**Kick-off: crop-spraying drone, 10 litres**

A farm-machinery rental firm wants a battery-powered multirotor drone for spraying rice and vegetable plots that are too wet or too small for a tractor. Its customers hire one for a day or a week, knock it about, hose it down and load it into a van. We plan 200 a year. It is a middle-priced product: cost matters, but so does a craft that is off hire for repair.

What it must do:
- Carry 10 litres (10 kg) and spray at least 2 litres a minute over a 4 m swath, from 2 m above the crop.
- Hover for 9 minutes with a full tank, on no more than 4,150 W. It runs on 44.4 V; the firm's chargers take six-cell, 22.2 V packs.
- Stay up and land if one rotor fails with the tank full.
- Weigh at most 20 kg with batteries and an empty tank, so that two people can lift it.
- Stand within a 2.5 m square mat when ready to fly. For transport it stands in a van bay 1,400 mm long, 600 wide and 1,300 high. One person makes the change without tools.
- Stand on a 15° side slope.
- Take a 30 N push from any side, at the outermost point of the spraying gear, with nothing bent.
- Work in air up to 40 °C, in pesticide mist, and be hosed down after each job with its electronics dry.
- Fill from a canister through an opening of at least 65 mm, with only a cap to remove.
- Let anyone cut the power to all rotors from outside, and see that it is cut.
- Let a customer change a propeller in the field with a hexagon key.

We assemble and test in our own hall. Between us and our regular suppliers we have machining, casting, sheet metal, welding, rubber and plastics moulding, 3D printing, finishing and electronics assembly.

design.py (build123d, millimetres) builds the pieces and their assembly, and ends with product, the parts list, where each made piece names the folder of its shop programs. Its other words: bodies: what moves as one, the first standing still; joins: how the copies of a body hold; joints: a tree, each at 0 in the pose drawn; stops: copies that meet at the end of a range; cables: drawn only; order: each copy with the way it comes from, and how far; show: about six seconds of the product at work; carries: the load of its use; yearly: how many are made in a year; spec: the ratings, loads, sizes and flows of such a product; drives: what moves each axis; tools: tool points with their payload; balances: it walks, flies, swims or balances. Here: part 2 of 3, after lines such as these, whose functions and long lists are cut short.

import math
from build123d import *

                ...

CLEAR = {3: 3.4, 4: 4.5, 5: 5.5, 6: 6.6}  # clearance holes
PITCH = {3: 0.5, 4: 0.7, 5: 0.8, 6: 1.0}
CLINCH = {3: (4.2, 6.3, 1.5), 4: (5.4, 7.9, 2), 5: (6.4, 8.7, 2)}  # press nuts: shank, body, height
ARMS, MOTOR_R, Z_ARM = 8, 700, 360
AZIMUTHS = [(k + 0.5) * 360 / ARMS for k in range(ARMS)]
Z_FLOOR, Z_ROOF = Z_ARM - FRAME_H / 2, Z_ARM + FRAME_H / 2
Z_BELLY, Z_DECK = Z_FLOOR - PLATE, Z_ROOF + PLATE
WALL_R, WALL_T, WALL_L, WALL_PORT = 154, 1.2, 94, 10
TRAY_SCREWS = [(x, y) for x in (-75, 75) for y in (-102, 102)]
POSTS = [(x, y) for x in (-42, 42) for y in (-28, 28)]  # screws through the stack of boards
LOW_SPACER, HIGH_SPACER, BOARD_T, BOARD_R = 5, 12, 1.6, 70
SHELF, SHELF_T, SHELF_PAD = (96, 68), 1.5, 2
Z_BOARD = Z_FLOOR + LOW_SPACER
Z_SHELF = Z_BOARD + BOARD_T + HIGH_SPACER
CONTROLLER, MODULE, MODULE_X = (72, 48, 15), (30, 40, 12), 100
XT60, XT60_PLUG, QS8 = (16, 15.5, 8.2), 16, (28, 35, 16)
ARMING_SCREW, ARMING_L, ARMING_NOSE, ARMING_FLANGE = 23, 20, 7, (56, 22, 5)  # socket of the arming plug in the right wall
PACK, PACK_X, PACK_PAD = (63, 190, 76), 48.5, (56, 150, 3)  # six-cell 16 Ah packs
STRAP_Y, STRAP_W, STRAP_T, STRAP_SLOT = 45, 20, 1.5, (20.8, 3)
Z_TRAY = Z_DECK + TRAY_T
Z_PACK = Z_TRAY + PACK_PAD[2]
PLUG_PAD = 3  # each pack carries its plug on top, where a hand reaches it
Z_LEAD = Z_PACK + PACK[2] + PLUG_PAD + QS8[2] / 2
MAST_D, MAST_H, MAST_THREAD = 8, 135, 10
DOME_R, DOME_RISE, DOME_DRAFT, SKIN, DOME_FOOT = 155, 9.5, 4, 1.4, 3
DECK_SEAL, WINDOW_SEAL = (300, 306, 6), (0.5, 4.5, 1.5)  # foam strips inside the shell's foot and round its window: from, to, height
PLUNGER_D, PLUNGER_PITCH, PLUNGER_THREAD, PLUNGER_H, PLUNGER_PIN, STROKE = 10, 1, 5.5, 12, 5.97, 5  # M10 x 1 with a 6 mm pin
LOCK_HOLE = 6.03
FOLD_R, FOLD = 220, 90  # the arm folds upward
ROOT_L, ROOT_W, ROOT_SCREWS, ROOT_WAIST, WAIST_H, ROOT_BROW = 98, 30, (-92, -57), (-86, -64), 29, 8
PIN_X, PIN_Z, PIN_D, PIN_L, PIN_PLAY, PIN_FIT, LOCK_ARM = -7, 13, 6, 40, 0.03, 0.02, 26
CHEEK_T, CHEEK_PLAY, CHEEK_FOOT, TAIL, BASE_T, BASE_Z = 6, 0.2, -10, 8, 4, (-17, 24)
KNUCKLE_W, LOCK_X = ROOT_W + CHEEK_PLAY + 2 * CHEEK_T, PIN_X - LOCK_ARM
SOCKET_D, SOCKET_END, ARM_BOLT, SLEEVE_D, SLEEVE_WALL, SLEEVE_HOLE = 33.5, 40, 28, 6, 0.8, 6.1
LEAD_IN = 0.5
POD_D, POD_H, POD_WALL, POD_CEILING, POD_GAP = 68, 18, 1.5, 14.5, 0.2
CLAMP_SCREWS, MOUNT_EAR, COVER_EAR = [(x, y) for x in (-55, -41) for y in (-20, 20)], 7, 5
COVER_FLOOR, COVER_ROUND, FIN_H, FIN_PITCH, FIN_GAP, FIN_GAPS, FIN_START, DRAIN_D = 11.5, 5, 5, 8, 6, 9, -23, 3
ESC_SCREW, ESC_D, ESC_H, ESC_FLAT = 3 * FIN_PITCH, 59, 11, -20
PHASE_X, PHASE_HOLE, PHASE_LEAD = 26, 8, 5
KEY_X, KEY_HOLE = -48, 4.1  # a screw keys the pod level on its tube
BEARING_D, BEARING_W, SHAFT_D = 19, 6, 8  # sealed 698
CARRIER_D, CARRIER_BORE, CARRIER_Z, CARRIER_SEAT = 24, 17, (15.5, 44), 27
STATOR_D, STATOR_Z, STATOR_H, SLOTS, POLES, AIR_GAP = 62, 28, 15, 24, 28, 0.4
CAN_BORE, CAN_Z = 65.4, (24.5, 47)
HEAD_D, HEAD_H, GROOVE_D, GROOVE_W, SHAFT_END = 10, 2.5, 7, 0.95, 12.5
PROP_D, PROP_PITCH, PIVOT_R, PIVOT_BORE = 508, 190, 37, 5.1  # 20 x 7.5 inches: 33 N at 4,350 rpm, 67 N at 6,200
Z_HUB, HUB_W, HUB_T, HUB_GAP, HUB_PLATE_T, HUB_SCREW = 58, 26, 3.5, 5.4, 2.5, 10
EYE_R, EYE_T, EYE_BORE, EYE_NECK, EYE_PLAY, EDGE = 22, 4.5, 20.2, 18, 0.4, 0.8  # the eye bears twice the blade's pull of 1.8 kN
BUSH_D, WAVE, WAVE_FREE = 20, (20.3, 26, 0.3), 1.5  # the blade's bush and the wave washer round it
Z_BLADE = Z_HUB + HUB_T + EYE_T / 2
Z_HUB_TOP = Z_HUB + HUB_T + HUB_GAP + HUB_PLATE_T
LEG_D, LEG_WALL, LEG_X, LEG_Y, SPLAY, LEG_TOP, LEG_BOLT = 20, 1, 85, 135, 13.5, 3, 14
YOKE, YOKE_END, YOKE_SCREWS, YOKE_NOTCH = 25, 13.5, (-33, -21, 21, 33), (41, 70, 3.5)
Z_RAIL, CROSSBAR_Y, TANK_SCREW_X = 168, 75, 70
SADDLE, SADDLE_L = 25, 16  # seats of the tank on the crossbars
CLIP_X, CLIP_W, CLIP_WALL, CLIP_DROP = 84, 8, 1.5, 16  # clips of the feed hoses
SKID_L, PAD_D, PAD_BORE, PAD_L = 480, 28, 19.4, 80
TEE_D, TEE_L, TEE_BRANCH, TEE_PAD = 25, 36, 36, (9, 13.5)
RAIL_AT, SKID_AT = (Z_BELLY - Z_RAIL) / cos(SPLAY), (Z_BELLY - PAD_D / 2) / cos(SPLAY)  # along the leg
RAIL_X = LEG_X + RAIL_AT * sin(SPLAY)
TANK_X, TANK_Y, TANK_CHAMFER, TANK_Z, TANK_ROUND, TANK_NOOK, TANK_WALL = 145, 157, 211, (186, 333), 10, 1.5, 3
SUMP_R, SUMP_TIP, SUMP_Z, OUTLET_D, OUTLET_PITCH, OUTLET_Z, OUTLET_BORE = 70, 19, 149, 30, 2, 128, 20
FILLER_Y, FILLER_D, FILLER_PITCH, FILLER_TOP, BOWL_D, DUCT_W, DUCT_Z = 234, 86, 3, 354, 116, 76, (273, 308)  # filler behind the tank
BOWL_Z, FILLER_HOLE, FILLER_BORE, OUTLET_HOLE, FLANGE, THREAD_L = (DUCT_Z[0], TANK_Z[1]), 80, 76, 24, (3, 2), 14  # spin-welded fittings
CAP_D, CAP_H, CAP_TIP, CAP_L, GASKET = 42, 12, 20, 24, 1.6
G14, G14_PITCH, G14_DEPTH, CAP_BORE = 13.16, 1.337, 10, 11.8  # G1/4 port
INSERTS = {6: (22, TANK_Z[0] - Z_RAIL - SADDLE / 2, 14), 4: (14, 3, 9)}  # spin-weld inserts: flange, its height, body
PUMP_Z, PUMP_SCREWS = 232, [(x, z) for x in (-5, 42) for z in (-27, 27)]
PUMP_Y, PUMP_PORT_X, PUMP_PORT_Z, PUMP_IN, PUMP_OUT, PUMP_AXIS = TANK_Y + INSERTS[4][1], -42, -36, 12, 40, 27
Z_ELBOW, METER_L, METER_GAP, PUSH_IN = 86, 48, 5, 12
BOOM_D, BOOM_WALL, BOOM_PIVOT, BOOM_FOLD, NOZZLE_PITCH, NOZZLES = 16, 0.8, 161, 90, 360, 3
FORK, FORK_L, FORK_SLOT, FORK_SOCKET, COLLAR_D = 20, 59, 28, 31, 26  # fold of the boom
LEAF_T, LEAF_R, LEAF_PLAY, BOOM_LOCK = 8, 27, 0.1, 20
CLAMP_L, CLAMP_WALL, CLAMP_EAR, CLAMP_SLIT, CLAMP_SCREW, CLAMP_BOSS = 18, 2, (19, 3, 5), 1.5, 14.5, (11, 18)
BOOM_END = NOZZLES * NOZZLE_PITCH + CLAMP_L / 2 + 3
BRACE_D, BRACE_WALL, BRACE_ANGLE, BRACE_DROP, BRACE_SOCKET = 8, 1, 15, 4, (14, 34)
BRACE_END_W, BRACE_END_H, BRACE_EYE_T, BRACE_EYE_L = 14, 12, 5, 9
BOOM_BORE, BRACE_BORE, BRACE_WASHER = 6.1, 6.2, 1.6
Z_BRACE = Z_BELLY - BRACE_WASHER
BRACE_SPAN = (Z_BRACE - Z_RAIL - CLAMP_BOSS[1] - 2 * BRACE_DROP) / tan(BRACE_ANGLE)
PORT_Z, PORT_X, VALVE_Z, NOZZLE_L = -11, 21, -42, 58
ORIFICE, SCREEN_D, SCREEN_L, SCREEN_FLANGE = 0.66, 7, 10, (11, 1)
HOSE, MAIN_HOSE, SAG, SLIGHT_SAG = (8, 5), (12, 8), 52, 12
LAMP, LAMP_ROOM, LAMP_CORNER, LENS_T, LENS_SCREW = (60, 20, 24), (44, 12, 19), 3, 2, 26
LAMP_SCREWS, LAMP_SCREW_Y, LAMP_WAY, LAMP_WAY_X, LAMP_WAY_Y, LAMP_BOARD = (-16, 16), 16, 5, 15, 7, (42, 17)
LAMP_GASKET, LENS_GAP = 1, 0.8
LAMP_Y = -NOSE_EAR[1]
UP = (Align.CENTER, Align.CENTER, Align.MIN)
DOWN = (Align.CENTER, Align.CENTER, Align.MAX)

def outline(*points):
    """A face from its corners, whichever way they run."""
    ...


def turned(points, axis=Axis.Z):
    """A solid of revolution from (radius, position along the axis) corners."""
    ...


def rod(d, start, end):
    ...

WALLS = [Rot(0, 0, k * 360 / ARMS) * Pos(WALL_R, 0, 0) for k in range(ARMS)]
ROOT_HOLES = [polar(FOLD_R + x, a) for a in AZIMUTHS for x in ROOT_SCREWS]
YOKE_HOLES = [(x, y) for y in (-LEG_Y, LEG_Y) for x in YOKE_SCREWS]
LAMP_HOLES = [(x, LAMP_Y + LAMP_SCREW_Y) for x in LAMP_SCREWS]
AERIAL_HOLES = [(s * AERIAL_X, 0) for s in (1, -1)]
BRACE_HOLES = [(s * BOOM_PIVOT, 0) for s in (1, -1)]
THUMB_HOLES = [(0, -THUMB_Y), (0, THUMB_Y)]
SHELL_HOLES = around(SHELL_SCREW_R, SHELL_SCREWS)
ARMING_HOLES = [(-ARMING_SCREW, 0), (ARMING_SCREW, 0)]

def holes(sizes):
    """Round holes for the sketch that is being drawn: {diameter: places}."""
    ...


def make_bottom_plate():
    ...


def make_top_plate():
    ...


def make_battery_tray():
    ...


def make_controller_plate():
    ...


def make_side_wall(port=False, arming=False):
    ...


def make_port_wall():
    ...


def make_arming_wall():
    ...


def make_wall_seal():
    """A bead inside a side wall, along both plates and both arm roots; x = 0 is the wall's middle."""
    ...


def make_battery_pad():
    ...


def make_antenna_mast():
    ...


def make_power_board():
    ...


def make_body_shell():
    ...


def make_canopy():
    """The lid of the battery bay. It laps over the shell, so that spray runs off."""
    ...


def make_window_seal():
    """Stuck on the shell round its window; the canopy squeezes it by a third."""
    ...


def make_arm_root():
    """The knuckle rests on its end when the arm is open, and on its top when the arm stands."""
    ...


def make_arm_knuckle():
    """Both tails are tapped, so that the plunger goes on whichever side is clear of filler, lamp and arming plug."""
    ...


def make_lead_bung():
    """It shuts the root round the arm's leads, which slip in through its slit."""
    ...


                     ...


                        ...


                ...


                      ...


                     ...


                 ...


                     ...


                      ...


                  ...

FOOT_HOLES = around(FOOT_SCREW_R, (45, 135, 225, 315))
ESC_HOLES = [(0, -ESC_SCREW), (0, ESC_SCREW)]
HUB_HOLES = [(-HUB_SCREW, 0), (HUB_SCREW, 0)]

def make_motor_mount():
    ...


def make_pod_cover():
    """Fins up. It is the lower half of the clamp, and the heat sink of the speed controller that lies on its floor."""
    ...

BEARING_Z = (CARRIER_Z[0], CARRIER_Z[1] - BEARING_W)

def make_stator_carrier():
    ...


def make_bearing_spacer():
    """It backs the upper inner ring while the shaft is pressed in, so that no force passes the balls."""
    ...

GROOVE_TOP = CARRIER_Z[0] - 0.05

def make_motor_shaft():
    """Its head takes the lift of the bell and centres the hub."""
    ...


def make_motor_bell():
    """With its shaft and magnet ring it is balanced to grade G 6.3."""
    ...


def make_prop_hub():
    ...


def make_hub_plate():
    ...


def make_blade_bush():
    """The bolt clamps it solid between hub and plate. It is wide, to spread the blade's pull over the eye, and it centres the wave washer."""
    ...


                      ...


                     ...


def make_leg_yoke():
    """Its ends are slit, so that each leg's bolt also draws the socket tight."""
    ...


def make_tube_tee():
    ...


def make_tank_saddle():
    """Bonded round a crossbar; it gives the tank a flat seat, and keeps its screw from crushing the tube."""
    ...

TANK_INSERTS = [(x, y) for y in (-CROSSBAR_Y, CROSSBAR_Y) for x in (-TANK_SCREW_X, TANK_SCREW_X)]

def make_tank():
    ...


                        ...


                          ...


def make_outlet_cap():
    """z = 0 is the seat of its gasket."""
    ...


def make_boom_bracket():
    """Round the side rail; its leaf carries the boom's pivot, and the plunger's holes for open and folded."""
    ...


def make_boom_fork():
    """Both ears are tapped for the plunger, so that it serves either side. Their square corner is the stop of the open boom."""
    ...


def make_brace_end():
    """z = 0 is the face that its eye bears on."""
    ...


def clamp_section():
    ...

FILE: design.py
def make_boom_clamp():
    """A slit collar with an M6 boss, for a nozzle or a brace."""
    with BuildPart() as clamp:
        with BuildSketch(Plane.YZ):
            add(clamp_section())
        extrude(amount=CLAMP_L / 2, both=True)
        add([rod(CLEAR[4], (0, CLAMP_SCREW, 0), (0, CLAMP_SCREW, BOOM_D)), rod(4, (0, CLAMP_SCREW, 0), (0, CLAMP_SCREW, -BOOM_D / 2)), rod(6, (0, 0, 0), (0, 0, -CLAMP_BOSS[1]))], mode=Mode.SUBTRACT)
    return clamp.part


# ---------------------------------------------------------------- head lamp

def make_lamp_housing():
    """y = 0 is its front, z = 0 its middle."""
    with BuildPart() as housing:
        with BuildSketch(Plane.XZ):
            RectangleRounded(LAMP[0], LAMP[2], LAMP_CORNER)
        extrude(amount=-LAMP[1])
        with BuildSketch(Plane.XZ):
            RectangleRounded(LAMP_ROOM[0], LAMP_ROOM[2], LAMP_CORNER + 0.2)
        extrude(amount=-LAMP_ROOM[1], mode=Mode.SUBTRACT)
        add([rod(3, (x, 0, 0), (x, 8, 0)) for x in (-LENS_SCREW, LENS_SCREW)], mode=Mode.SUBTRACT)
        add([rod(3, (x, LAMP_SCREW_Y, LAMP[2] / 2), (x, LAMP_SCREW_Y, LAMP[2] / 2 - 8)) for x in LAMP_SCREWS], mode=Mode.SUBTRACT)
        add(rod(LAMP_WAY, (LAMP_WAY_X, LAMP_WAY_Y, LAMP[2] / 2), (LAMP_WAY_X, LAMP_WAY_Y, 0)), mode=Mode.SUBTRACT)
    return housing.part


def make_lamp_lens():
    with BuildPart() as lens:
        with BuildSketch():
            RectangleRounded(LAMP[0], LAMP[2], LAMP_CORNER)
            add(holes({CLEAR[3]: [(-LENS_SCREW, 0), (LENS_SCREW, 0)]}), mode=Mode.SUBTRACT)
        extrude(amount=LENS_T)
    return lens.part


def make_lamp_gasket():
    with BuildPart() as gasket:
        with BuildSketch():
            RectangleRounded(LAMP[0], LAMP[2], LAMP_CORNER)
            RectangleRounded(LAMP_ROOM[0], LAMP_ROOM[2], LAMP_CORNER + 0.2, mode=Mode.SUBTRACT)
            add(holes({CLEAR[3]: [(-LENS_SCREW, 0), (LENS_SCREW, 0)]}), mode=Mode.SUBTRACT)
        extrude(amount=LAMP_GASKET)
    return gasket.part


def make_lamp_board():
    with BuildPart() as board:
        with BuildSketch():
            RectangleRounded(*LAMP_BOARD, LAMP_CORNER)
        extrude(amount=BOARD_T)
    return board.part


# ---------------------------------------------------------------- bought units

def make_stator():
    """Lamination stack with its 24 wound teeth."""
    with BuildPart() as stator:
        with BuildSketch(Plane.XY.offset(STATOR_Z)):
            Circle(STATOR_D / 2)
            Circle(STATOR_D / 2 - 1.5, mode=Mode.SUBTRACT)
            with PolarLocations(STATOR_D / 2, SLOTS, 180 / SLOTS):
                Rectangle(6, 1.8, mode=Mode.SUBTRACT)
            Circle(19)
            with PolarLocations(24, SLOTS):
                Rectangle(12, 2.4)
            Circle(CARRIER_D / 2, mode=Mode.SUBTRACT)
        extrude(amount=STATOR_H)
        with BuildSketch(Plane.XY.offset(STATOR_Z - 3)):
            with PolarLocations(0, SLOTS):
                add(outline((19.5, -2.2), (29, -3.3), (29, 3.3), (19.5, 2.2)))
        extrude(amount=STATOR_H + 6)
    return stator.part


def make_magnet_ring():
    with BuildPart() as ring:
        add(turned([(CAN_BORE / 2, CAN_Z[0]), (POD_D / 2, CAN_Z[0]), (POD_D / 2, CAN_Z[1]), (CAN_BORE / 2, CAN_Z[1])]))
        with BuildSketch(Plane.XY.offset(STATOR_Z)):
            with PolarLocations(STATOR_D / 2 + AIR_GAP, POLES):
                Rectangle(1.6, 5.6, align=(Align.MIN, Align.CENTER))
        extrude(amount=STATOR_H)
    return ring.part


def make_speed_controller():
    """z = 0 is its tapped heat plate, which lies in thermal paste."""
    with BuildPart() as unit:
        with BuildSketch():
            Circle(ESC_D / 2)
            with Locations((ESC_FLAT, 0)):
                Rectangle(ESC_D, ESC_D, align=(Align.MAX, Align.CENTER), mode=Mode.SUBTRACT)
        extrude(amount=ESC_H)
        add([rod(3, (x, y, 0), (x, y, 6)) for x, y in ESC_HOLES], mode=Mode.SUBTRACT)
        add([rod(10, (-14, y, ESC_H + 2), (8, y, ESC_H + 2)) for y in (-6, 6)])
    return unit.part


def block(size, corner=2):
    with BuildPart() as case:
        with BuildSketch():
            RectangleRounded(size[0], size[1], corner)
        extrude(amount=size[2])
    return case.part


def make_module(size, sockets):
    """A cased unit with a row of lead sockets in each long side."""
    with BuildPart() as unit:
        add(block(size, 3))
        chamfer(unit.edges().group_by(Axis.Z)[-1], 1)
        with Locations((0, 0, size[2] / 2)):
            with GridLocations(size[0] / (sockets + 1), size[1], sockets, 2):
                Box(size[0] / (sockets + 1) - 2, 6, 4, mode=Mode.SUBTRACT)
    return unit.part


def make_battery():
    with BuildPart() as pack:
        Box(*PACK, align=UP)
        fillet(pack.edges(), 4)
    return pack.part


def make_strap():
    """Round a pack and through the tray; z = 0 is the tray's underside."""
    height = Z_PACK + PACK[2] - Z_DECK
    with BuildPart() as strap:
        with BuildSketch(Plane.XZ):
            with Locations((0, height / 2)):
                RectangleRounded(PACK[0] + 2 * STRAP_T, height + 2 * STRAP_T, 2)
                RectangleRounded(PACK[0], height, 0.5, mode=Mode.SUBTRACT)
        extrude(amount=STRAP_W / 2, both=True)
    return strap.part


def make_connector(size, socket):
    """A keyed two-pole shell along x: the socket ends at x = 0, and the plug enters it there."""
    length, width, height = size
    with BuildPart() as shell:
        with BuildSketch(Plane.YZ) as face:
            Rectangle(width, height)
            chamfer(face.vertices().group_by(Axis.X)[-1], 2)
        extrude(amount=-length if socket else length)
        with BuildSketch(Plane.YZ) as nose:
            Rectangle(width - 2 + 0.04 * (not socket), height - 2)
            chamfer(nose.vertices().group_by(Axis.X)[-1], 1.4)
        extrude(amount=-7, mode=Mode.SUBTRACT if socket else Mode.ADD)
    return shell.part


def make_arming_socket():
    """A QS8 socket along x, with its mouth at x = 0; its flange is sealed and screwed to the inside of the wall."""
    width, height, thick = ARMING_FLANGE
    with BuildPart() as socket:
        add(make_connector((ARMING_L, *QS8[1:]), True))
        with BuildSketch(Plane.YZ.offset(-ARMING_NOSE)):
            RectangleRounded(width, height, 5)
            add(holes({3: ARMING_HOLES}), mode=Mode.SUBTRACT)
        extrude(amount=-thick)
    return socket.part


def make_arming_plug():
    """Its two pins are bridged inside, and it has a ring for the finger."""
    with BuildPart() as plug:
        add(make_connector(QS8, False))
        with BuildSketch():
            with Locations((QS8[0] + 11, 0)):
                Circle(15)
                Circle(11, mode=Mode.SUBTRACT)
        extrude(amount=3, both=True)
    return plug.part


COLLAR_Z = (1, 3)


def make_plunger_body():
    """z = 0 is the shoulder of its thread. The spring inside it isn't drawn"""
    with BuildPart() as body:
        add(rod(PLUNGER_D, (0, 0, -PLUNGER_THREAD), (0, 0, PLUNGER_H)))
        with BuildSketch():
            RegularPolygon(6, 6, major_radius=False)
        extrude(amount=4)
        add([rod(LOCK_HOLE, (0, 0, -PLUNGER_THREAD), (0, 0, PLUNGER_H)), rod(8.2, (0, 0, COLLAR_Z[0]), (0, 0, COLLAR_Z[1] + STROKE))], mode=Mode.SUBTRACT)
    return body.part


def make_plunger_pin():
    r, tip, (low, high) = PLUNGER_PIN / 2, -PLUNGER_THREAD - STROKE, COLLAR_Z
    knob = [(x, PLUNGER_H + z) for x, z in ((r, 0), (7, 0), (8, 4), (12.5, 6), (12.5, 9), (11, 10), (0, 10))]
    with BuildPart() as pin:
        add(turned([(0, tip), (r - LEAD_IN, tip), (r, tip + LEAD_IN), (r, low), (4, low), (4, high), (r, high), *knob]))
    return pin.part


def make_satellite_antenna():
    with BuildPart() as puck:
        Cylinder(16, 13, align=UP)
        fillet(puck.edges().sort_by(Axis.Z)[-1], 6)
        Cylinder(2, 7, align=DOWN)
    return puck.part


def make_aerial():
    """Stands on z = 0, with an M6 stud below."""
    with BuildPart() as aerial:
        add(turned([(0, -8), (3, -8), (3, 0), (5, 0), (5, 14), (4, 18), (3.5, 55), (2, 57), (0, 57)]))
    return aerial.part


def make_low_spacer():
    """Tapped through: it makes the stack's screw a stud, so that the boards come off from above."""
    with BuildPart() as spacer:
        with BuildSketch():
            RegularPolygon(2.75, 6, major_radius=False)
            Circle(1.5, mode=Mode.SUBTRACT)
        extrude(amount=LOW_SPACER)
    return spacer.part


def make_hose_clip():
    """Grips a crossbar along x; its eye leads a feed hose along y."""
    eye = HOSE[0] + 0.6
    with BuildPart() as clip:
        with BuildSketch(Plane.YZ):
            Circle(LEG_D / 2 + CLIP_WALL)
            Circle(LEG_D / 2 - 0.1, mode=Mode.SUBTRACT)
            Rectangle(0.8 * LEG_D, LEG_D, align=(Align.CENTER, Align.MIN), mode=Mode.SUBTRACT)
        extrude(amount=CLIP_W / 2, both=True)
        with BuildSketch(Plane.XZ):
            with Locations((0, -CLIP_DROP)):
                Circle(eye / 2 + CLIP_WALL - 0.2)
                Circle(eye / 2, mode=Mode.SUBTRACT)
        extrude(amount=CLIP_W / 2, both=True)
    return clip.part


def ring(bore, outside, height):
    with BuildPart() as piece:
        add(turned([(bore / 2, 0), (outside / 2, 0), (outside / 2, height), (bore / 2, height)]))
    return piece.part


def make_grommet(hole, wall, bore):
    r, lip = hole / 2, hole / 2 + 1.5
    with BuildPart() as grommet:
        add(turned([(bore / 2, -1.5), (lip, -1.5), (lip, 0), (r, 0), (r, wall), (lip, wall), (lip, wall + 1.5), (bore / 2, wall + 1.5)]))
    return grommet.part


def make_lamp_bush():
    with BuildPart() as bush:
        add(turned([(1.4, 1.5), (4, 1.5), (4, 0), (LAMP_WAY / 2 + 0.1, 0), (LAMP_WAY / 2 + 0.1, -5.5), (1.4, -5.5)]))
    return bush.part


def make_end_plug(d, wall):
    """Its stem goes down from z = 0, with three fins that the tube bends back."""
    stem, fin = d / 2 - wall - 1, d / 2 - wall + 0.2
    fins = [corner for z in (-2, -5, -8) for corner in ((stem, z), (fin, z), (fin, z - 0.4), (stem, z - 1))]
    with BuildPart() as plug:
        add(turned([(0, 3), (d / 2 - 2, 3), (d / 2, 1.5), (d / 2, 0), (stem, 0), *fins, (stem, -10), (stem - 1, -10), (stem - 1, 1.5), (0, 1.5)]))
    return plug.part


def make_tank_insert(d):
    """A blind, tapped boss that is spun into the wall; z = 0 is the tank's outside, and its flange lies below."""
    flange, height, body = INSERTS[d]
    with BuildPart() as insert:
        add(turned([(d / 2, -height), (flange / 2, -height), (flange / 2, 0), (body / 2, 0), (body / 2, 8), (0, 8), (0, 6), (d / 2, 6)]))
    return insert.part


def make_filler_cap():
    """z = 0 is the seat of its gasket."""
    r = FILLER_D / 2
    with BuildPart() as cap:
        add(turned([(1.5, 0), (r, 0), (r, -THREAD_L), (r + 3, -THREAD_L), (r + 3, 1), (r + 1, 2.5), (9, 2.5), (8, 7), (6.5, 7), (6.5, 2.5), (1.5, 2.5)]))
        add([rod(2, (x, 0, 0), (x, 0, 2.5)) for x in (-3.8, 3.8)], mode=Mode.SUBTRACT)
        with Locations((0, 0, -THREAD_L)):
            with PolarLocations(r + 3, 18):
                Cylinder(2, THREAD_L, align=UP)
    return cap.part


def make_vent_valve():
    """An umbrella under the cap's two air holes: it lets air in, and no liquid out."""
    with BuildPart() as valve:
        add(turned([(0, -1.4), (6, -0.5), (6, 0), (1.55, 0), (1.55, 2.5), (2, 2.5), (1, 4.5), (0, 4.5)]))
    return valve.part


# The gauze in the windows of the strainer (50 mesh) and of the tip screens (100 mesh) isn't drawn
def make_tip_screen():
    with BuildPart() as screen:
        add(turned([(SCREEN_D / 2 - 1, 0), (SCREEN_FLANGE[0] / 2 - 0.1, 0), (SCREEN_FLANGE[0] / 2 - 0.1, SCREEN_FLANGE[1]), (SCREEN_D / 2, SCREEN_FLANGE[1]), (SCREEN_D / 2, SCREEN_L), (SCREEN_D / 2 - 1, SCREEN_L)]))
        with Locations((0, 0, SCREEN_L / 2 + 0.5)):
            with PolarLocations(SCREEN_D / 2, 4):
                Box(3, 2.6, SCREEN_L - 3, mode=Mode.SUBTRACT)
    return screen.part


def make_strainer():
    """A basket that stands in the outlet; z = 0 is the top of its flange, which the cap holds."""
    with BuildPart() as strainer:
        add(turned([(7, -GASKET), (OUTLET_BORE / 2 + 1.2, -GASKET), (OUTLET_BORE / 2 + 1.2, 0), (OUTLET_BORE / 2 - 0.2, 0), (OUTLET_BORE / 2 - 0.2, 4), (8.5, 5), (8.5, 34), (0, 34), (0, 32.5), (7, 32.5)]))
        with Locations((0, 0, 7)):
            with PolarLocations(8, 8):
                Box(4, 3, 23, align=UP, mode=Mode.SUBTRACT)
    return strainer.part


Z_CAP = OUTLET_Z - GASKET
ELBOW_DROP, ELBOW_REACH = Z_CAP - CAP_L - Z_ELBOW, 26


def make_outlet_elbow():
    """G1/4 up from z = 0, a push-in port along +x."""
    with BuildPart() as elbow:
        Cylinder(G14 / 2, 8, align=UP)
        with BuildSketch():
            RegularPolygon(8.5, 6, major_radius=False)
        extrude(amount=-5)
        Cylinder(7.5, ELBOW_DROP, align=DOWN)
        with Locations((0, 0, -ELBOW_DROP)):
            Sphere(9.5)
        add(rod(18, (0, 0, -ELBOW_DROP), (ELBOW_REACH, 0, -ELBOW_DROP)))
        add([rod(9, (0, 0, 8), (0, 0, -ELBOW_DROP - 4)), rod(MAIN_HOSE[1], (0, 0, -ELBOW_DROP), (ELBOW_REACH, 0, -ELBOW_DROP)),
             rod(MAIN_HOSE[0], (ELBOW_REACH - PUSH_IN, 0, -ELBOW_DROP), (ELBOW_REACH, 0, -ELBOW_DROP))], mode=Mode.SUBTRACT)
    return elbow.part


def make_pump():
    """y = 0 is the face of its feet; the head, with both ports looking down, is at -x."""
    with BuildPart() as pump:
        with BuildSketch(Plane.XZ):
            with Locations((18.5, 0)):
                RectangleRounded(64, 68, 5)
            add(holes({CLEAR[4]: PUMP_SCREWS}), mode=Mode.SUBTRACT)
        extrude(amount=-3)
        with Locations((18.5, 0, 0)):
            Box(50, 12, 24, align=(Align.CENTER, Align.MIN, Align.CENTER))
        add(rod(42, (-24, PUMP_AXIS, 0), (62, PUMP_AXIS, 0)))
        with BuildSketch(Plane.YZ.offset(-61)):
            with Locations((PUMP_AXIS, 0)):
                RectangleRounded(50, 50, 8)
        extrude(amount=38)
        add([rod(d, (PUMP_PORT_X, y, -15), (PUMP_PORT_X, y, PUMP_PORT_Z)) for d, y in ((18, PUMP_IN), (15, PUMP_OUT))])
        add([rod(24.4, (0, PUMP_AXIS, 0), (46, PUMP_AXIS, 0)), rod(6.1, (-30, PUMP_AXIS, 0), (62, PUMP_AXIS, 0)), rod(20, (-36, PUMP_AXIS, 0), (-26, PUMP_AXIS, 0))], mode=Mode.SUBTRACT)
        add(rod(8, (PUMP_PORT_X, PUMP_IN - 3, -12), (PUMP_PORT_X, PUMP_OUT + 3, -12)), mode=Mode.SUBTRACT)
        for y, (outside, bore) in ((PUMP_IN, MAIN_HOSE), (PUMP_OUT, HOSE)):
            add([rod(bore - 0.2, (PUMP_PORT_X, y, -12), (PUMP_PORT_X, y, PUMP_PORT_Z)), rod(outside, (PUMP_PORT_X, y, PUMP_PORT_Z + PUSH_IN), (PUMP_PORT_X, y, PUMP_PORT_Z))], mode=Mode.SUBTRACT)
    return pump.part


def make_pump_rotor():
    with BuildPart() as rotor:
        add([rod(6, (-30, 0, 0), (61, 0, 0)), rod(24, (0.1, 0, 0), (45.9, 0, 0)), rod(15, (-35, 0, 1.5), (-27, 0, 1.5))])
    return rotor.part


def make_flow_meter():
    """Hangs from z = 0, with a push-in port at each end."""
    with BuildPart() as meter:
        add([rod(18, (0, 0, 0), (0, 0, -METER_L)), rod(30, (-11, 0, -METER_L / 2), (11, 0, -METER_L / 2))])
        add([rod(MAIN_HOSE[1], (0, 0, 0), (0, 0, -METER_L)), *[rod(MAIN_HOSE[0], (0, 0, z), (0, 0, z - PUSH_IN)) for z in (0, PUSH_IN - METER_L)]], mode=Mode.SUBTRACT)
    return meter.part


TEE_DROP = 18


def make_hose_tee():
    with BuildPart() as tee:
        add([rod(HOSE[0], (0, 0, PUSH_IN), (0, 0, 0)), rod(12, (0, 0, 0), (0, 0, -TEE_DROP)), rod(14, (-PORT_X, 0, -TEE_DROP), (PORT_X, 0, -TEE_DROP))])
        add([rod(HOSE[1] - 0.2, (0, 0, PUSH_IN), (0, 0, -TEE_DROP)), rod(HOSE[1], (-PORT_X, 0, -TEE_DROP), (PORT_X, 0, -TEE_DROP))], mode=Mode.SUBTRACT)
        add([rod(HOSE[0], (s * (PORT_X - PUSH_IN), 0, -TEE_DROP), (s * PORT_X, 0, -TEE_DROP)) for s in (1, -1)], mode=Mode.SUBTRACT)
    return tee.part


def make_nozzle_body(ports, valve):
    """An M6 stud up from z = 0; push-in ports and the anti-drip valve along x."""
    with BuildPart() as body:
        add([rod(6, (0, 0, 8), (0, 0, 0)), rod(15, (0, 0, 0), (0, 0, -NOZZLE_L)), rod(13, (0, 0, VALVE_Z), (valve * 20, 0, VALVE_Z)), rod(21, (valve * 18, 0, VALVE_Z), (valve * 31, 0, VALVE_Z))])
        add([rod(14, (0, 0, PORT_Z), (s * PORT_X, 0, PORT_Z)) for s in ports])
        add([rod(HOSE[1] + 1, (0, 0, PORT_Z + 3), (0, 0, -NOZZLE_L)), rod(4, (0, 0, VALVE_Z), (valve * 22, 0, VALVE_Z))], mode=Mode.SUBTRACT)
        add([rod(d, (0, 0, -NOZZLE_L), (0, 0, depth - NOZZLE_L)) for d, depth in (SCREEN_FLANGE, (SCREEN_D + 2, SCREEN_L + 2))], mode=Mode.SUBTRACT)
        for s in ports:
            add([rod(HOSE[1], (0, 0, PORT_Z), (s * PORT_X, 0, PORT_Z)), rod(HOSE[0], (s * (PORT_X - PUSH_IN), 0, PORT_Z), (s * PORT_X, 0, PORT_Z))], mode=Mode.SUBTRACT)
    return body.part


def make_spray_tip():
    """A cap with its flat-fan tip; z = 0 seats on the body."""
    with BuildPart() as tip:
        add(turned([(7.5, 7), (10, 7), (10, -6), (8, -8), (5, -8), (4.5, -17), (ORIFICE / 2, -17), (ORIFICE / 2, -14), (3, -11), (3, 0), (7.5, 0)]))
        with Locations((0, 0, -17)):
            Box(12, 1.4, 3, mode=Mode.SUBTRACT)
        with Locations((0, 11, 1), (0, -11, 1)):
            Box(3, 5, 10)
    return tip.part


def hose(size, path):
    with BuildPart() as piece:
        with BuildSketch(Plane(path @ 0, z_dir=path % 0)):
            Circle(size[0] / 2)
            Circle(size[1] / 2, mode=Mode.SUBTRACT)
        sweep(path=path)
    return piece.part


def make_hose_loop(sag):
    """From one nozzle to the next, along x."""
    start, half = PORT_X + 3, NOZZLE_PITCH / 2 - PORT_X - 3
    knee = (start + 0.15 * half, 0, -0.15 * sag)
    with BuildLine() as path:
        Line((PORT_X - PUSH_IN, 0, 0), (start, 0, 0))
        TangentArc((start, 0, 0), knee, tangent=(1, 0, 0))
        belly = ThreePointArc(knee, (NOZZLE_PITCH / 2, 0, -sag), (NOZZLE_PITCH - knee[0], 0, knee[2]))
        TangentArc(belly @ 1, (NOZZLE_PITCH - start, 0, 0), tangent=belly % 1)
        Line((NOZZLE_PITCH - start, 0, 0), (NOZZLE_PITCH - PORT_X + PUSH_IN, 0, 0))
    return hose(HOSE, path.wire())


SUCTION_RUN, SUCTION_TURN = math.hypot(PUMP_PORT_X, PUMP_Y + PUMP_IN), math.degrees(math.atan2(PUMP_Y + PUMP_IN, PUMP_PORT_X))
Z_PORTS = PUMP_Z + PUMP_PORT_Z
Z_METER = Z_PORTS - METER_GAP


def make_suction_hose():
    with BuildLine() as path:
        FilletPolyline((ELBOW_REACH - PUSH_IN, 0, 0), (SUCTION_RUN, 0, 0), (SUCTION_RUN, 0, Z_METER - METER_L + PUSH_IN - Z_ELBOW), radius=50)
    return hose(MAIN_HOSE, path.wire())


# ---------------------------------------------------------------- standard parts

def screw(kind, d, length):
    """ISO 4762 or ISO 7380; the head stands on z = 0."""
    head, high, key = {"ISO4762": {3: (5.5, 3, 2.5), 4: (7, 4, 3), 6: (10, 6, 5)}, "ISO7380": {3: (5.7, 1.65, 2), 4: (7.6, 2.2, 2.5), 5: (9.5, 2.75, 3), 6: (10.5, 3.3, 4)}}[kind][d]
    crown = [(head / 2, 0.9 * high), (0.45 * head, high)] if kind == "ISO4762" else [(head / 2, 0.15 * high), (0.43 * head, 0.5 * high), (0.24 * head, high)]
    with BuildPart() as piece:
        add(turned([(0, -length), (0.38 * d, -length), (d / 2, 0.12 * d - length), (d / 2, 0), (head / 2, 0), *crown, (0, high)]))
        with BuildSketch(Plane.XY.offset(high)):
            RegularPolygon(key / 2, 6, major_radius=False)
        extrude(amount=-0.6 * high, mode=Mode.SUBTRACT)
    return piece.part


def nut(d, locking=True):
    """ISO 10511, or the thin ISO 4035."""
    flats, high, top = {3: (5.5, 2.4, 4), 4: (7, 3.2, 5), 5: (8, 4.7, 6.2), 6: (10, 5.2, 7)}[d]
    with BuildPart() as piece:
        with BuildSketch():
            RegularPolygon(flats / 2, 6, major_radius=False)
        extrude(amount=high if locking else 3)
        if locking:
            Cylinder(0.46 * flats, top, align=UP)
        Cylinder(d / 2, top, align=UP, mode=Mode.SUBTRACT)
    return piece.part


def press_nut(d):
    shank, body, high = CLINCH[d]
    with BuildPart() as piece:
        add(turned([(d / 2, -0.9), (shank / 2, -0.9), (shank / 2, 0), (body / 2, 0), (body / 2, high), (d / 2, high)]))
    return piece.part


def make_thumb_screw():
    with BuildPart() as piece:
        add(turned([(0, -10), (2.5, -10), (2.5, 0), (5, 0), (5, 7.5), (10, 7.5), (10, 11), (9.5, 11.5), (0, 11.5)]))
    return piece.part


def make_dowel():
    with BuildPart() as pin:
        Cylinder(PIN_D / 2, PIN_L, align=UP)
        chamfer(pin.edges().filter_by(GeomType.CIRCLE), PIN_D / 10)
    return pin.part


# It is drawn halfway between its free and its fitted height
def make_wave_washer():
    """Three waves. It presses with 30 N, and holds the blade with 0.17 N m."""
    bore, outside, thick = WAVE
    rise = ((WAVE_FREE + HUB_GAP - EYE_T) / 2 - thick) / 2
    sections = [Rot(0, 0, angle) * Pos((bore + outside) / 4, 0, thick / 2 + rise + rise * cos(3 * angle)) * Face.make_rect((outside - bore) / 2, thick, Plane.XZ) for angle in range(0, 361, 15)]
    with BuildPart() as washer:
        add([Solid.make_loft([face.outer_wire() for face in half], ruled=True) for half in (sections[:13], sections[12:])])
    return washer.part


def make_shaft_clip():
    with BuildPart() as clip:
        with BuildSketch():
            Circle(7)
            Circle(GROOVE_D / 2, mode=Mode.SUBTRACT)
            Rectangle(8, 5.8, align=(Align.MIN, Align.CENTER), mode=Mode.SUBTRACT)
        extrude(amount=0.9)
    return clip.part


# ---------------------------------------------------------------- places

FLIP, TO_X, TO_Y, TO_FRONT = Rot(180, 0, 0), Rot(0, 90, 0), Rot(-90, 0, 0), Rot(90, 0, 0)  # turn a piece's z to -z, +x, +y, -y
SIDES = [Rot(0, 0, 0), Rot(0, 0, 180)]  # right, left
FOLDS = [Rot(0, 0, a) * Pos(FOLD_R, 0, Z_ARM) for a in AZIMUTHS]
PODS = [Rot(0, 0, a) * Pos(MOTOR_R, 0, Z_ARM) for a in AZIMUTHS]
ROTORS = [pod * Rot(0, 0, -a) for pod, a in zip(PODS, AZIMUTHS)]
PIVOTS = [rotor * side * Pos(PIVOT_R, 0, 0) for rotor in ROTORS for side in SIDES]
WALL_PLACES = [w * Pos(-WALL_T / 2, 0, Z_ARM) * Plane.YZ.location for w in WALLS]
PORTS = (2, 6)  # the walls at tail and nose, which the leads of pump and lamp pass
ARMING_AT = Pos(WALL_R - WALL_T / 2 + ARMING_NOSE, 0, Z_ARM)
LEGS = [side * Pos(LEG_X, y, Z_BELLY) * Rot(0, -SPLAY, 0) for side in SIDES for y in (-LEG_Y, LEG_Y)]
SKIDS = [side * Pos(LEG_X, 0, Z_BELLY) * Rot(0, -SPLAY, 0) * Pos(0, 0, -SKID_AT) * TO_Y for side in SIDES]
RAILS = [side * Pos(RAIL_X, 0, Z_RAIL) for side in SIDES]
RAIL_TEES = [leg * Pos(0, 0, -RAIL_AT) * Rot(0, 0, turn) for leg, turn in zip(LEGS, (90, -90, 90, -90))]
CROSSBAR_TEES = [rail * Pos(0, y, 0) * Rot(0, 0, 180) * TO_FRONT for rail in RAILS for y in (-CROSSBAR_Y, CROSSBAR_Y)]
SKID_TEES = [skid * Pos(0, 0, y) * Rot(0, 0, -90) for skid in SKIDS for y in (-LEG_Y, LEG_Y)]
TEES = RAIL_TEES + CROSSBAR_TEES + SKID_TEES
SKID_ENDS = [skid * end * Pos(0, 0, SKID_L / 2) for skid in SKIDS for end in (Rot(0, 0, 0), FLIP)]
BOOMS = [side * Pos(0, 0, Z_RAIL) for side in SIDES]
LOCKS = ([fold * Pos(LOCK_X, s * KNUCKLE_W / 2, PIN_Z) * Rot(-90 * s, 0, 0) for fold, s in zip(FOLDS, (1, -1) * (ARMS // 2))]
         + [boom * Pos(BOOM_PIVOT + BOOM_LOCK, 0, -FORK / 2) * FLIP for boom in BOOMS])
NOZZLE_PLACES = [boom * Pos(k * NOZZLE_PITCH, 0, -CLAMP_BOSS[1]) for boom in BOOMS for k in range(1, NOZZLES + 1)]
CLAMPS = [Pos(s * x, 0, Z_RAIL) * turn for s in (1, -1) for x, turn in (*((k * NOZZLE_PITCH, Rot(0, 0, 0)) for k in range(1, NOZZLES + 1)), (BOOM_PIVOT + BRACE_SPAN, Rot(0, 180, 0)))]
BRACE_TOPS = [side * Pos(BOOM_PIVOT, 0, Z_BRACE) for side in SIDES]
BRACE_FEET = [boom * Pos(BOOM_PIVOT + BRACE_SPAN, 0, CLAMP_BOSS[1]) * Rot(0, 180, 0) for boom in BOOMS]
SOCKETS = [Rot(0, 0, a) * Pos(BOARD_R, 0, Z_BOARD + BOARD_T + XT60[2] / 2) for a in AZIMUTHS]
PACK_PLUGS = [side * Pos(PACK_X, 0, Z_LEAD) * Rot(0, 0, -90) for side in SIDES]
PUMP_AT, LAMP_AT = Pos(0, PUMP_Y, PUMP_Z), Pos(0, LAMP_Y, Z_BELLY - LAMP[2] / 2)
Z_CONTROLLER = Z_SHELF + SHELF_T + SHELF_PAD

# M4 x 35 cross bolts, snug under their locknuts, which work as shear pins: each place has z along the bolt, with half the grip
CROSS_BOLTS = [(tee * turn, TEE_PAD[1]) for tee, turn in zip(TEES, (TO_FRONT, TO_Y) * 2 + (TO_Y,) * 8)] + [(rail, COLLAR_D / 2) for rail in RAILS]
LEG_BOLTS = [leg * Pos(0, 0, -LEG_BOLT) * turn for leg, turn in zip(LEGS, (TO_FRONT, TO_Y) * 2)]

if __name__ == "__main__":
    m3_button, m4_button, m3_cap = screw("ISO7380", 3, 8), screw("ISO7380", 4, 10), screw("ISO4762", 3, 8)
    root, root_screw, side_wall, port_wall, grommet = make_arm_root(), screw("ISO7380", 5, 10), make_side_wall(), make_port_wall(), make_grommet(WALL_PORT, WALL_T, 7.6)
    knuckle, sleeve, arm_tube, dowel, arm_bolt = make_arm_knuckle(), make_bolt_sleeve(), make_arm_tube(), make_dowel(), screw("ISO7380", 4, 40)
    plunger_body, plunger_pin, bung, wall_seal = make_plunger_body(), make_plunger_pin(), make_lead_bung(), make_wall_seal()
    key_screw, m3_short, phase_grommet = screw("ISO7380", 4, 6), screw("ISO7380", 3, 6), make_grommet(PHASE_HOLE, POD_H - POD_CEILING, PHASE_LEAD)
    mount, cover, esc, pod_screw = make_motor_mount(), make_pod_cover(), make_speed_controller(), screw("ISO4762", 4, 12)
    carrier, stator, magnets, bell, shaft, clip = make_stator_carrier(), make_stator(), make_magnet_ring(), make_motor_bell(), make_motor_shaft(), make_shaft_clip()
    outer_ring, inner_ring, spacer = ring(11.7, BEARING_D, BEARING_W), ring(SHAFT_D, 11.5, BEARING_W), make_bearing_spacer()
    hub, hub_plate, ccw_blade, cw_blade = make_prop_hub(), make_hub_plate(), make_ccw_blade(), make_cw_blade()
    hub_screw, blade_bolt, blade_nut, wave_washer = screw("ISO4762", 4, 20), screw("ISO7380", 5, 20), nut(5), make_wave_washer()
    blade_bush, hose_clip = make_blade_bush(), make_hose_clip()
    yoke, leg, rail, crossbar, skid, tee, pad, skid_plug = make_leg_yoke(), make_leg(), make_side_rail(), make_crossbar(), make_skid(), make_tube_tee(), make_skid_pad(), make_end_plug(LEG_D, LEG_WALL)
    cross_bolt, cross_nut, tank_screw, big_insert, small_insert = screw("ISO7380", 4, 35), nut(4), screw("ISO7380", 6, 35), make_tank_insert(6), make_tank_insert(4)
    saddle, screen = make_tank_saddle(), make_tip_screen()
    bracket, fork, boom_tube, boom_plug, clamp = make_boom_bracket(), make_boom_fork(), make_boom_tube(), make_end_plug(BOOM_D, BOOM_WALL), make_boom_clamp()
    brace, brace_end, boom_bolt = make_brace(), make_brace_end(), screw("ISO4762", 6, 30)
    brace_bolt, m6_nut, brace_washer, brace_screw = screw("ISO7380", 6, 20), nut(6), ring(6.4, 12, BRACE_WASHER), screw("ISO7380", 6, 12)
    nozzle, end_nozzle, tip, loop = make_nozzle_body((1, -1), -1), make_nozzle_body((-1,), 1), make_spray_tip(), make_hose_loop(SAG)
    stack_screw, stack_nut, low_spacer, high_spacer = screw("ISO7380", 3, 30), nut(3), make_low_spacer(), ring(3.2, 6, HIGH_SPACER)
    socket, plug, inlet, pack_plug = make_connector(XT60, True), make_connector((XT60_PLUG, *XT60[1:]), False), make_connector(QS8, True), make_connector(QS8, False)
    pack, pack_pad, strap, aerial, aerial_nut, thumb_screw = make_battery(), make_battery_pad(), make_strap(), make_aerial(), nut(6, False), make_thumb_screw()
    m3_nut, m4_nut, m5_nut, plug_pad = press_nut(3), press_nut(4), press_nut(5), block((*QS8[:2], PLUG_PAD))

    assembly = Compound(children=[
        Pos(0, 0, Z_BELLY) * make_bottom_plate(),  # Bottom plate-1
        Pos(0, 0, Z_ROOF) * make_top_plate(),  # Top plate-1
        *[fold * root for fold in FOLDS],  # Arm root
        *[Pos(x, y, z) * turn * root_screw for z, turn in ((Z_BELLY, FLIP), (Z_DECK, Rot(0, 0, 0))) for x, y in ROOT_HOLES],  # Root screw
        *[WALL_PLACES[k] * port_wall for k in PORTS],  # Port wall
        *[place * side_wall for k, place in enumerate(WALL_PLACES) if k not in (0, *PORTS)],  # Side wall
        WALL_PLACES[0] * make_arming_wall(),  # Arming wall-1
        ARMING_AT * make_arming_socket(),  # Arming socket-1
        *[WALL_PLACES[0] * Pos(x, y, WALL_T) * m3_short for x, y in ARMING_HOLES],  # Socket screw
        ARMING_AT * make_arming_plug(),  # Arming plug-1
        *[wall * Pos(0, 0, Z_ARM) * wall_seal for wall in WALLS],  # Wall seal
        *[fold * Pos(-ROOT_L, 0, 0) * Plane.YZ.location * bung for fold in FOLDS],  # Lead bung
        *[WALL_PLACES[k] * grommet for k in PORTS],  # Grommet
        *[Pos(x, y, Z_ROOF) * FLIP * m3_nut for x, y in SHELL_HOLES],  # Shell nut
        *[Pos(x, y, Z_ROOF) * FLIP * m4_nut for x, y in TRAY_SCREWS],  # Tray nut
        *[Pos(x, y, Z_ROOF) * FLIP * m5_nut for x, y in THUMB_HOLES],  # Canopy nut
        *[Pos(x, y, Z_BELLY) * FLIP * stack_screw for x, y in POSTS],  # Stack screw
        *[Pos(x, y, Z_FLOOR) * low_spacer for x, y in POSTS],  # Low spacer
        Pos(0, 0, Z_BOARD) * make_power_board(),  # Power board-1
        *[place * socket for place in SOCKETS],  # Motor socket
        *[place * plug for place in SOCKETS],  # Motor plug
        *[Pos(x, y, Z_BOARD + BOARD_T) * high_spacer for x, y in POSTS],  # High spacer
        Pos(0, 0, Z_SHELF) * make_controller_plate(),  # Controller plate-1
        *[Pos(x, y, Z_SHELF + SHELF_T) * stack_nut for x, y in POSTS],  # Stack nut
        Pos(0, 0, Z_SHELF + SHELF_T) * block((*CONTROLLER[:2], SHELF_PAD), 3),  # Damping pad-1
        Pos(0, 0, Z_CONTROLLER) * make_module(CONTROLLER, 8),  # Flight controller-1
        Pos(MODULE_X, 0, Z_FLOOR) * make_module(MODULE, 2),  # Power module-1
        Pos(-MODULE_X, 0, Z_FLOOR) * make_module(MODULE, 2),  # Receiver-1
        *[Pos(x, y, Z_DECK) * aerial for x, y in AERIAL_HOLES],  # Aerial
        *[Pos(x, y, Z_ROOF) * FLIP * aerial_nut for x, y in AERIAL_HOLES],  # Aerial nut
        Pos(0, 0, Z_DECK) * make_battery_tray(),  # Battery tray-1
        *[Pos(x, y, Z_TRAY) * m4_button for x, y in TRAY_SCREWS],  # Tray screw
        *[place * inlet for place in PACK_PLUGS],  # Battery socket
        *[place * pack_plug for place in PACK_PLUGS],  # Battery plug
        *[place * Pos(QS8[0] / 2, 0, -QS8[2] / 2 - PLUG_PAD) * plug_pad for place in PACK_PLUGS],  # Plug pad
        *[side * Pos(PACK_X, 0, Z_TRAY) * pack_pad for side in SIDES],  # Battery pad
        *[side * Pos(PACK_X, 0, Z_PACK) * pack for side in SIDES],  # Battery
        *[side * Pos(PACK_X, y, Z_DECK) * strap for side in SIDES for y in (-STRAP_Y, STRAP_Y)],  # Strap
        Pos(0, 0, Z_TRAY) * make_antenna_mast(),  # Antenna mast-1
        Pos(0, 0, Z_DECK) * FLIP * m4_button,  # Mast screw-1
        Pos(0, 0, Z_TRAY + MAST_H) * make_satellite_antenna(),  # Satellite antenna-1
        Pos(0, 0, Z_DECK) * ring(*DECK_SEAL),  # Deck seal-1
        Pos(0, 0, Z_DECK) * make_body_shell(),  # Body shell-1
        Pos(0, 0, Z_DECK + DOME_RISE) * make_window_seal(),  # Window seal-1
        *[Pos(x, y, Z_DECK + SKIN) * m3_button for x, y in SHELL_HOLES],  # Shell screw
        Pos(0, 0, Z_DECK + SKIN) * make_canopy(),  # Canopy-1
        *[Pos(x, y, Z_DECK + 2 * SKIN) * thumb_screw for x, y in THUMB_HOLES],  # Thumb screw
        LAMP_AT * make_lamp_housing(),  # Lamp housing-1
        LAMP_AT * Pos(0, LAMP_ROOM[1], 0) * TO_FRONT * make_lamp_board(),  # Lamp board-1
        LAMP_AT * TO_FRONT * make_lamp_gasket(),  # Lamp gasket-1
        LAMP_AT * Pos(0, -LENS_GAP, 0) * TO_FRONT * make_lamp_lens(),  # Lamp lens-1
        *[LAMP_AT * Pos(x, -LENS_GAP - LENS_T, 0) * TO_FRONT * m3_button for x in (-LENS_SCREW, LENS_SCREW)],  # Lens screw
        *[Pos(x, y, Z_FLOOR) * m3_button for x, y in LAMP_HOLES],  # Lamp screw
        Pos(LAMP_WAY_X, LAMP_Y + LAMP_WAY_Y, Z_FLOOR) * make_lamp_bush(),  # Lamp bush-1
        *[fold * Pos(PIN_X, -PIN_L / 2, PIN_Z) * TO_Y * dowel for fold in FOLDS],  # Hinge pin
        *[fold * knuckle for fold in FOLDS],  # Arm knuckle
        *[place * plunger_body for place in LOCKS],  # Plunger body
        *[place * plunger_pin for place in LOCKS],  # Plunger pin
        *[fold * Pos(BASE_T, 0, 0) * TO_X * arm_tube for fold in FOLDS],  # Arm tube
        *[fold * Pos(ARM_BOLT, 0, 0) * TO_Y * sleeve for fold in FOLDS],  # Bolt sleeve
        *[fold * Pos(ARM_BOLT, SOCKET_D / 2, 0) * TO_Y * arm_bolt for fold in FOLDS],  # Arm bolt
        *[fold * Pos(ARM_BOLT, -SOCKET_D / 2, 0) * TO_FRONT * cross_nut for fold in FOLDS],  # Arm nut
        *[place * Pos(0, 0, half) * cross_bolt for place, half in CROSS_BOLTS],  # Cross bolt
        *[place * Pos(0, 0, -half) * FLIP * cross_nut for place, half in CROSS_BOLTS],  # Cross nut
        *[pod * mount for pod in PODS],  # Motor mount
        *[pod * Pos(KEY_X, 0, POD_H) * key_screw for pod in PODS],  # Key screw
        *[pod * Pos(PHASE_X, 0, POD_CEILING) * phase_grommet for pod in PODS],  # Phase grommet
        *[pod * FLIP * cover for pod in PODS],  # Pod cover
        *[pod * Pos(x, y, -POD_GAP - COVER_EAR) * FLIP * pod_screw for pod in PODS for x, y in CLAMP_SCREWS],  # Pod screw
        *[pod * Pos(0, 0, -COVER_FLOOR) * esc for pod in PODS],  # Speed controller
        *[pod * Pos(x, y, FIN_H - POD_H) * FLIP * m3_short for pod in PODS for x, y in ESC_HOLES],  # Controller screw
        *[pod * carrier for pod in PODS],  # Stator carrier
        *[pod * Pos(x, y, POD_CEILING) * FLIP * m3_cap for pod in PODS for x, y in FOOT_HOLES],  # Motor screw
        *[pod * stator for pod in PODS],  # Stator
        *[pod * Pos(0, 0, z) * outer_ring for pod in PODS for z in BEARING_Z],  # Bearing outer ring
        *[pod * Pos(0, 0, z) * inner_ring for pod in PODS for z in BEARING_Z],  # Bearing inner ring
        *[pod * Pos(0, 0, BEARING_Z[0] + BEARING_W) * spacer for pod in PODS],  # Bearing spacer
        *[rotor * shaft for rotor in ROTORS],  # Motor shaft
        *[rotor * Pos(0, 0, GROOVE_TOP - GROOVE_W) * clip for rotor in ROTORS],  # Shaft clip
        *[rotor * bell for rotor in ROTORS],  # Motor bell
        *[rotor * magnets for rotor in ROTORS],  # Magnet ring
        *[rotor * Pos(0, 0, Z_HUB) * hub for rotor in ROTORS],  # Prop hub
        *[rotor * Pos(0, 0, Z_HUB_TOP - HUB_PLATE_T) * hub_plate for rotor in ROTORS],  # Hub plate
        *[rotor * Pos(x, y, Z_HUB_TOP) * hub_screw for rotor in ROTORS for x, y in HUB_HOLES],  # Hub screw
        *[pivot * Pos(0, 0, Z_BLADE) * ccw_blade for k, pivot in enumerate(PIVOTS) if k % 4 < 2],  # CCW blade
        *[pivot * Pos(0, 0, Z_BLADE) * cw_blade for k, pivot in enumerate(PIVOTS) if k % 4 >= 2],  # CW blade
        *[pivot * Pos(0, 0, Z_BLADE + EYE_T / 2) * wave_washer for pivot in PIVOTS],  # Wave washer
        *[pivot * Pos(0, 0, Z_HUB + HUB_T) * blade_bush for pivot in PIVOTS],  # Blade bush
        *[pivot * Pos(0, 0, Z_HUB) * FLIP * blade_bolt for pivot in PIVOTS],  # Blade bolt
        *[pivot * Pos(0, 0, Z_HUB_TOP) * blade_nut for pivot in PIVOTS],  # Blade nut
        *[side * Pos(0, -LEG_Y, Z_BELLY) * yoke for side in SIDES],  # Leg yoke
        *[Pos(x, y, Z_FLOOR) * m4_button for x, y in YOKE_HOLES],  # Yoke screw
        *[place * leg for place in LEGS],  # Leg
        *[place * Pos(0, 0, YOKE / 2) * cross_bolt for place in LEG_BOLTS],  # Leg bolt
        *[place * Pos(0, 0, -YOKE / 2) * FLIP * cross_nut for place in LEG_BOLTS],  # Leg nut
        *[place * tee for place in TEES],  # Tube tee
        *[place * TO_FRONT * rail for place in RAILS],  # Side rail
        *[Pos(0, y, Z_RAIL) * TO_X * crossbar for y in (-CROSSBAR_Y, CROSSBAR_Y)],  # Crossbar
        *[place * skid for place in SKIDS],  # Skid
        *[end * Pos(0, 0, -PAD_L) * pad for end in SKID_ENDS],  # Skid pad
        *[end * skid_plug for end in SKID_ENDS],  # Skid plug
        Pos(0, 0, 0) * make_tank(),  # Tank-1
        *[Pos(x, y, TANK_Z[0]) * big_insert for x, y in TANK_INSERTS],  # Tank insert
        *[Pos(x, y, Z_RAIL) * saddle for x, y in TANK_INSERTS],  # Tank saddle
        *[Pos(x, y, Z_RAIL - SADDLE / 2) * FLIP * tank_screw for x, y in TANK_INSERTS],  # Tank screw
        Pos(0, FILLER_Y, BOWL_Z[1]) * make_filler_neck(),  # Filler neck-1
        Pos(0, 0, SUMP_Z) * FLIP * make_outlet_nipple(),  # Outlet nipple-1
        Pos(0, FILLER_Y, FILLER_TOP) * ring(FILLER_D - 12, FILLER_D - 0.4, 2),  # Filler gasket-1
        Pos(0, FILLER_Y, FILLER_TOP + GASKET) * make_filler_cap(),  # Filler cap-1
        Pos(0, FILLER_Y, FILLER_TOP + GASKET) * make_vent_valve(),  # Vent valve-1
        Pos(0, 0, OUTLET_Z) * make_strainer(),  # Strainer-1
        Pos(0, 0, Z_CAP) * ring(OUTLET_BORE + 3, OUTLET_D, 2),  # Outlet gasket-1
        Pos(0, 0, Z_CAP) * make_outlet_cap(),  # Outlet cap-1
        Pos(0, 0, Z_CAP - CAP_L) * Rot(0, 0, SUCTION_TURN) * make_outlet_elbow(),  # Outlet elbow-1
        Pos(0, 0, Z_ELBOW) * Rot(0, 0, SUCTION_TURN) * make_suction_hose(),  # Suction hose-1
        *[Pos(x, TANK_Y, PUMP_Z + z) * TO_FRONT * small_insert for x, z in PUMP_SCREWS],  # Pump insert
        PUMP_AT * make_pump(),  # Pump-1
        PUMP_AT * Pos(0, PUMP_AXIS, 0) * make_pump_rotor(),  # Pump rotor-1
        *[PUMP_AT * Pos(x, 3, z) * TO_Y * m4_button for x, z in PUMP_SCREWS],  # Pump screw
        Pos(PUMP_PORT_X, PUMP_Y + PUMP_IN, Z_METER - PUSH_IN) * ring(MAIN_HOSE[1], MAIN_HOSE[0], METER_GAP + 2 * PUSH_IN),  # Inlet hose-1
        Pos(PUMP_PORT_X, PUMP_Y + PUMP_IN, Z_METER) * make_flow_meter(),  # Flow meter-1
        PUMP_AT * Pos(PUMP_PORT_X, PUMP_OUT, PUMP_PORT_Z) * make_hose_tee(),  # Hose tee-1
        *[Pos(s * CLIP_X, CROSSBAR_Y, Z_RAIL) * hose_clip for s in (1, -1)],  # Hose clip
        *[Pos(s * RAIL_X, 0, Z_RAIL) * Rot(0, 90 - s * 90, 0) * bracket for s in (1, -1)],  # Boom bracket
        *[Pos(s * BOOM_PIVOT, 0, Z_RAIL) * Rot(0, 90 - s * 90, 0) * fork for s in (1, -1)],  # Boom fork
        *[boom * Pos(BOOM_PIVOT, 0, FORK / 2) * boom_bolt for boom in BOOMS],  # Boom bolt
        *[boom * Pos(BOOM_PIVOT, 0, -FORK / 2) * FLIP * m6_nut for boom in BOOMS],  # Boom nut
        *[boom * Pos(BOOM_PIVOT + FORK_SOCKET, 0, 0) * TO_X * boom_tube for boom in BOOMS],  # Boom tube
        *[boom * Pos(BOOM_END, 0, 0) * TO_X * boom_plug for boom in BOOMS],  # Boom plug
        *[place * clamp for place in CLAMPS],  # Boom clamp
        *[place * Pos(0, CLAMP_SCREW, CLAMP_SLIT / 2 + CLAMP_EAR[1]) * m4_button for place in CLAMPS],  # Clamp screw
        *[place * brace_end for place in BRACE_TOPS + BRACE_FEET],  # Brace end
        *[top * Pos(0, 0, -BRACE_DROP) * Rot(0, 90 + BRACE_ANGLE, 0) * Pos(0, 0, BRACE_SOCKET[0]) * brace for top in BRACE_TOPS],  # Brace
        *[Pos(x, y, Z_FLOOR) * brace_bolt for x, y in BRACE_HOLES],  # Brace bolt
        *[top * brace_washer for top in BRACE_TOPS],  # Brace washer
        *[top * Pos(0, 0, -BRACE_EYE_T) * FLIP * m6_nut for top in BRACE_TOPS],  # Brace nut
        *[foot * Pos(0, 0, -BRACE_EYE_T) * FLIP * brace_screw for foot in BRACE_FEET],  # Brace screw
        *[place * nozzle for k, place in enumerate(NOZZLE_PLACES) if k % NOZZLES < NOZZLES - 1],  # Nozzle body
        *[place * end_nozzle for place in NOZZLE_PLACES[NOZZLES - 1::NOZZLES]],  # End nozzle body
        *[place * Pos(0, 0, -NOZZLE_L) * screen for place in NOZZLE_PLACES],  # Tip screen
        *[place * Pos(0, 0, -NOZZLE_L) * tip for place in NOZZLE_PLACES],  # Spray tip
        NOZZLE_PLACES[0] * Pos(0, 0, PORT_Z) * make_hose_loop(SLIGHT_SAG),  # Short hose-1
        *[NOZZLE_PLACES[k] * Pos(0, 0, PORT_Z) * loop for k in (1, 3, 4)],  # Hose loop
    ])


# ---------------------------------------------------------------- the product

def copies(name, first, count=1):
    return [f"{name}-{n}" for n in range(first, first + count)]


def share(k, **counts):
    """The copies of arm or side k, counted from 1: so many of each piece."""
    return [copy for name, n in counts.items() for copy in copies(name.replace("_", " "), (k - 1) * n + 1, n)]


def at(place, *point):
    return list((place * Pos(*point)).position)


def way(place, *direction):
    return list((place * Pos(*direction)).position - place.position)


def made(name, material, finish, **more):
    return {name: {"folder": name.lower().replace(" ", "_"), "material": material, "finish": finish, **more}}


def bought(name, what, finish=None, grams=None, material=None, **more):
    told = {"bought": what, "finish": finish, "grams": grams, "material": material, **more}
    return {name: {key: value for key, value in told.items() if value}}


def thread(male, d, start, end, pitch=None):
    return {"male": male, "d": d, "pitch": pitch or PITCH[d], "from": list(start), "to": list(end)}


def put(names, source=None, travel=30, **more):
    return {"put": [names] if isinstance(names, str) else names, **({"from": list(source), "travel": travel} if source else {}), **more}


def group(name, *steps):
    return {"group": name, "steps": list(steps)}


def bolt_steps(*numbers):
    """Cross bolts and their nuts."""
    return [put(f"{name}-{n}", way(CROSS_BOLTS[n - 1][0], 0, 0, side), travel) for n in numbers for name, side, travel in (("Cross bolt", 1, 37), ("Cross nut", -1, 11))]


ALU, LAMINATE, NYLON = "aluminium 6061-T6", "phenolic laminate", "PA6-GF30"
BLACK, CARBON, PLASTIC, STEEL, MILKY, HOSE_LOOK = "black anodised", "#26282b plastic", "#17181a plastic", "stainless steel", "#dfe5e6 plastic", "#e9efd2 plastic"
ABOVE, BELOW, RIGHT, LEFT, FRONT, REAR = (0, 0, 1), (0, 0, -1), (1, 0, 0), (-1, 0, 0), (0, -1, 0), (0, 1, 0)
EACH_ARM, EACH_SIDE, SIDE_NAMES = range(1, ARMS + 1), (1, 2), {1: "right boom", 2: "left boom"}
BLADES = {n: f"{'CCW' if (n - 1) % 4 < 2 else 'CW'} blade-{(n - 1) // 4 * 2 + (n - 1) % 2 + 1}" for n in range(1, 2 * ARMS + 1)}
HOSES = {1: ["Short hose-1", "Hose loop-1"], 2: ["Hose loop-2", "Hose loop-3"]}
BODIES_OF_NOZZLES = {s: share(s, Nozzle_body=2, End_nozzle_body=1) for s in EACH_SIDE}
PLUNGER = "mini index plunger M10 x 1, hardened stainless pin 6, stroke 5, spring 8 to 20 N"
OUTRUNNER = "frameless brushless outrunner motor 6215, 24N28P, 175 rpm/V, 44.4 V, 1500 W"
PUMP_UNIT = "diaphragm pump with brushless motor and built-in controller, 44.4 V 60 W, 5 L/min, 3.5 bar, IP67"

PIECES = {
    **made("Bottom plate", LAMINATE, CARBON), **made("Top plate", LAMINATE, CARBON), **made("Battery tray", LAMINATE, CARBON), **made("Controller plate", LAMINATE, CARBON),
    **made("Side wall", "aluminium 5052-H32", BLACK), **made("Port wall", "aluminium 5052-H32", BLACK), **made("Arming wall", "aluminium 5052-H32", BLACK),
    **made("Battery pad", "foam", "black foam"), **made("Lead bung", "foam", "black foam"), **made("Lamp gasket", "silicone", "black rubber"), **made("Antenna mast", ALU, BLACK),
    **made("Power board", "FR4", "black"), **made("Lamp board", "FR4", "white"), **made("Lamp housing", ALU, "aluminium"), **made("Lamp lens", "acrylic", "#f6f6ee plastic"),
    **made("Body shell", "ASA", "#1d1b26 plastic"), **made("Canopy", "ASA", "#e8402c plastic"),
    **made("Arm root", ALU, BLACK), **made("Arm knuckle", ALU, BLACK), **made("Arm tube", ALU, BLACK), **made("Bolt sleeve", ALU, "aluminium"),
    **made("Motor mount", ALU, BLACK), **made("Pod cover", ALU, BLACK), **made("Bearing spacer", ALU, "aluminium"),
    **made("Stator carrier", ALU, BLACK), **made("Motor shaft", "stainless steel 420", STEEL), **made("Motor bell", "aluminium 7075-T6", BLACK),
    **made("Prop hub", ALU, "aluminium"), **made("Hub plate", ALU, "aluminium"), **made("Blade bush", ALU, "aluminium"), **made("CCW blade", NYLON, "#3a3d40 plastic"), **made("CW blade", NYLON, "#3a3d40 plastic"),
    **made("Leg yoke", ALU, BLACK), **made("Leg", ALU, BLACK), **made("Side rail", ALU, BLACK), **made("Crossbar", ALU, BLACK), **made("Skid", ALU, BLACK),
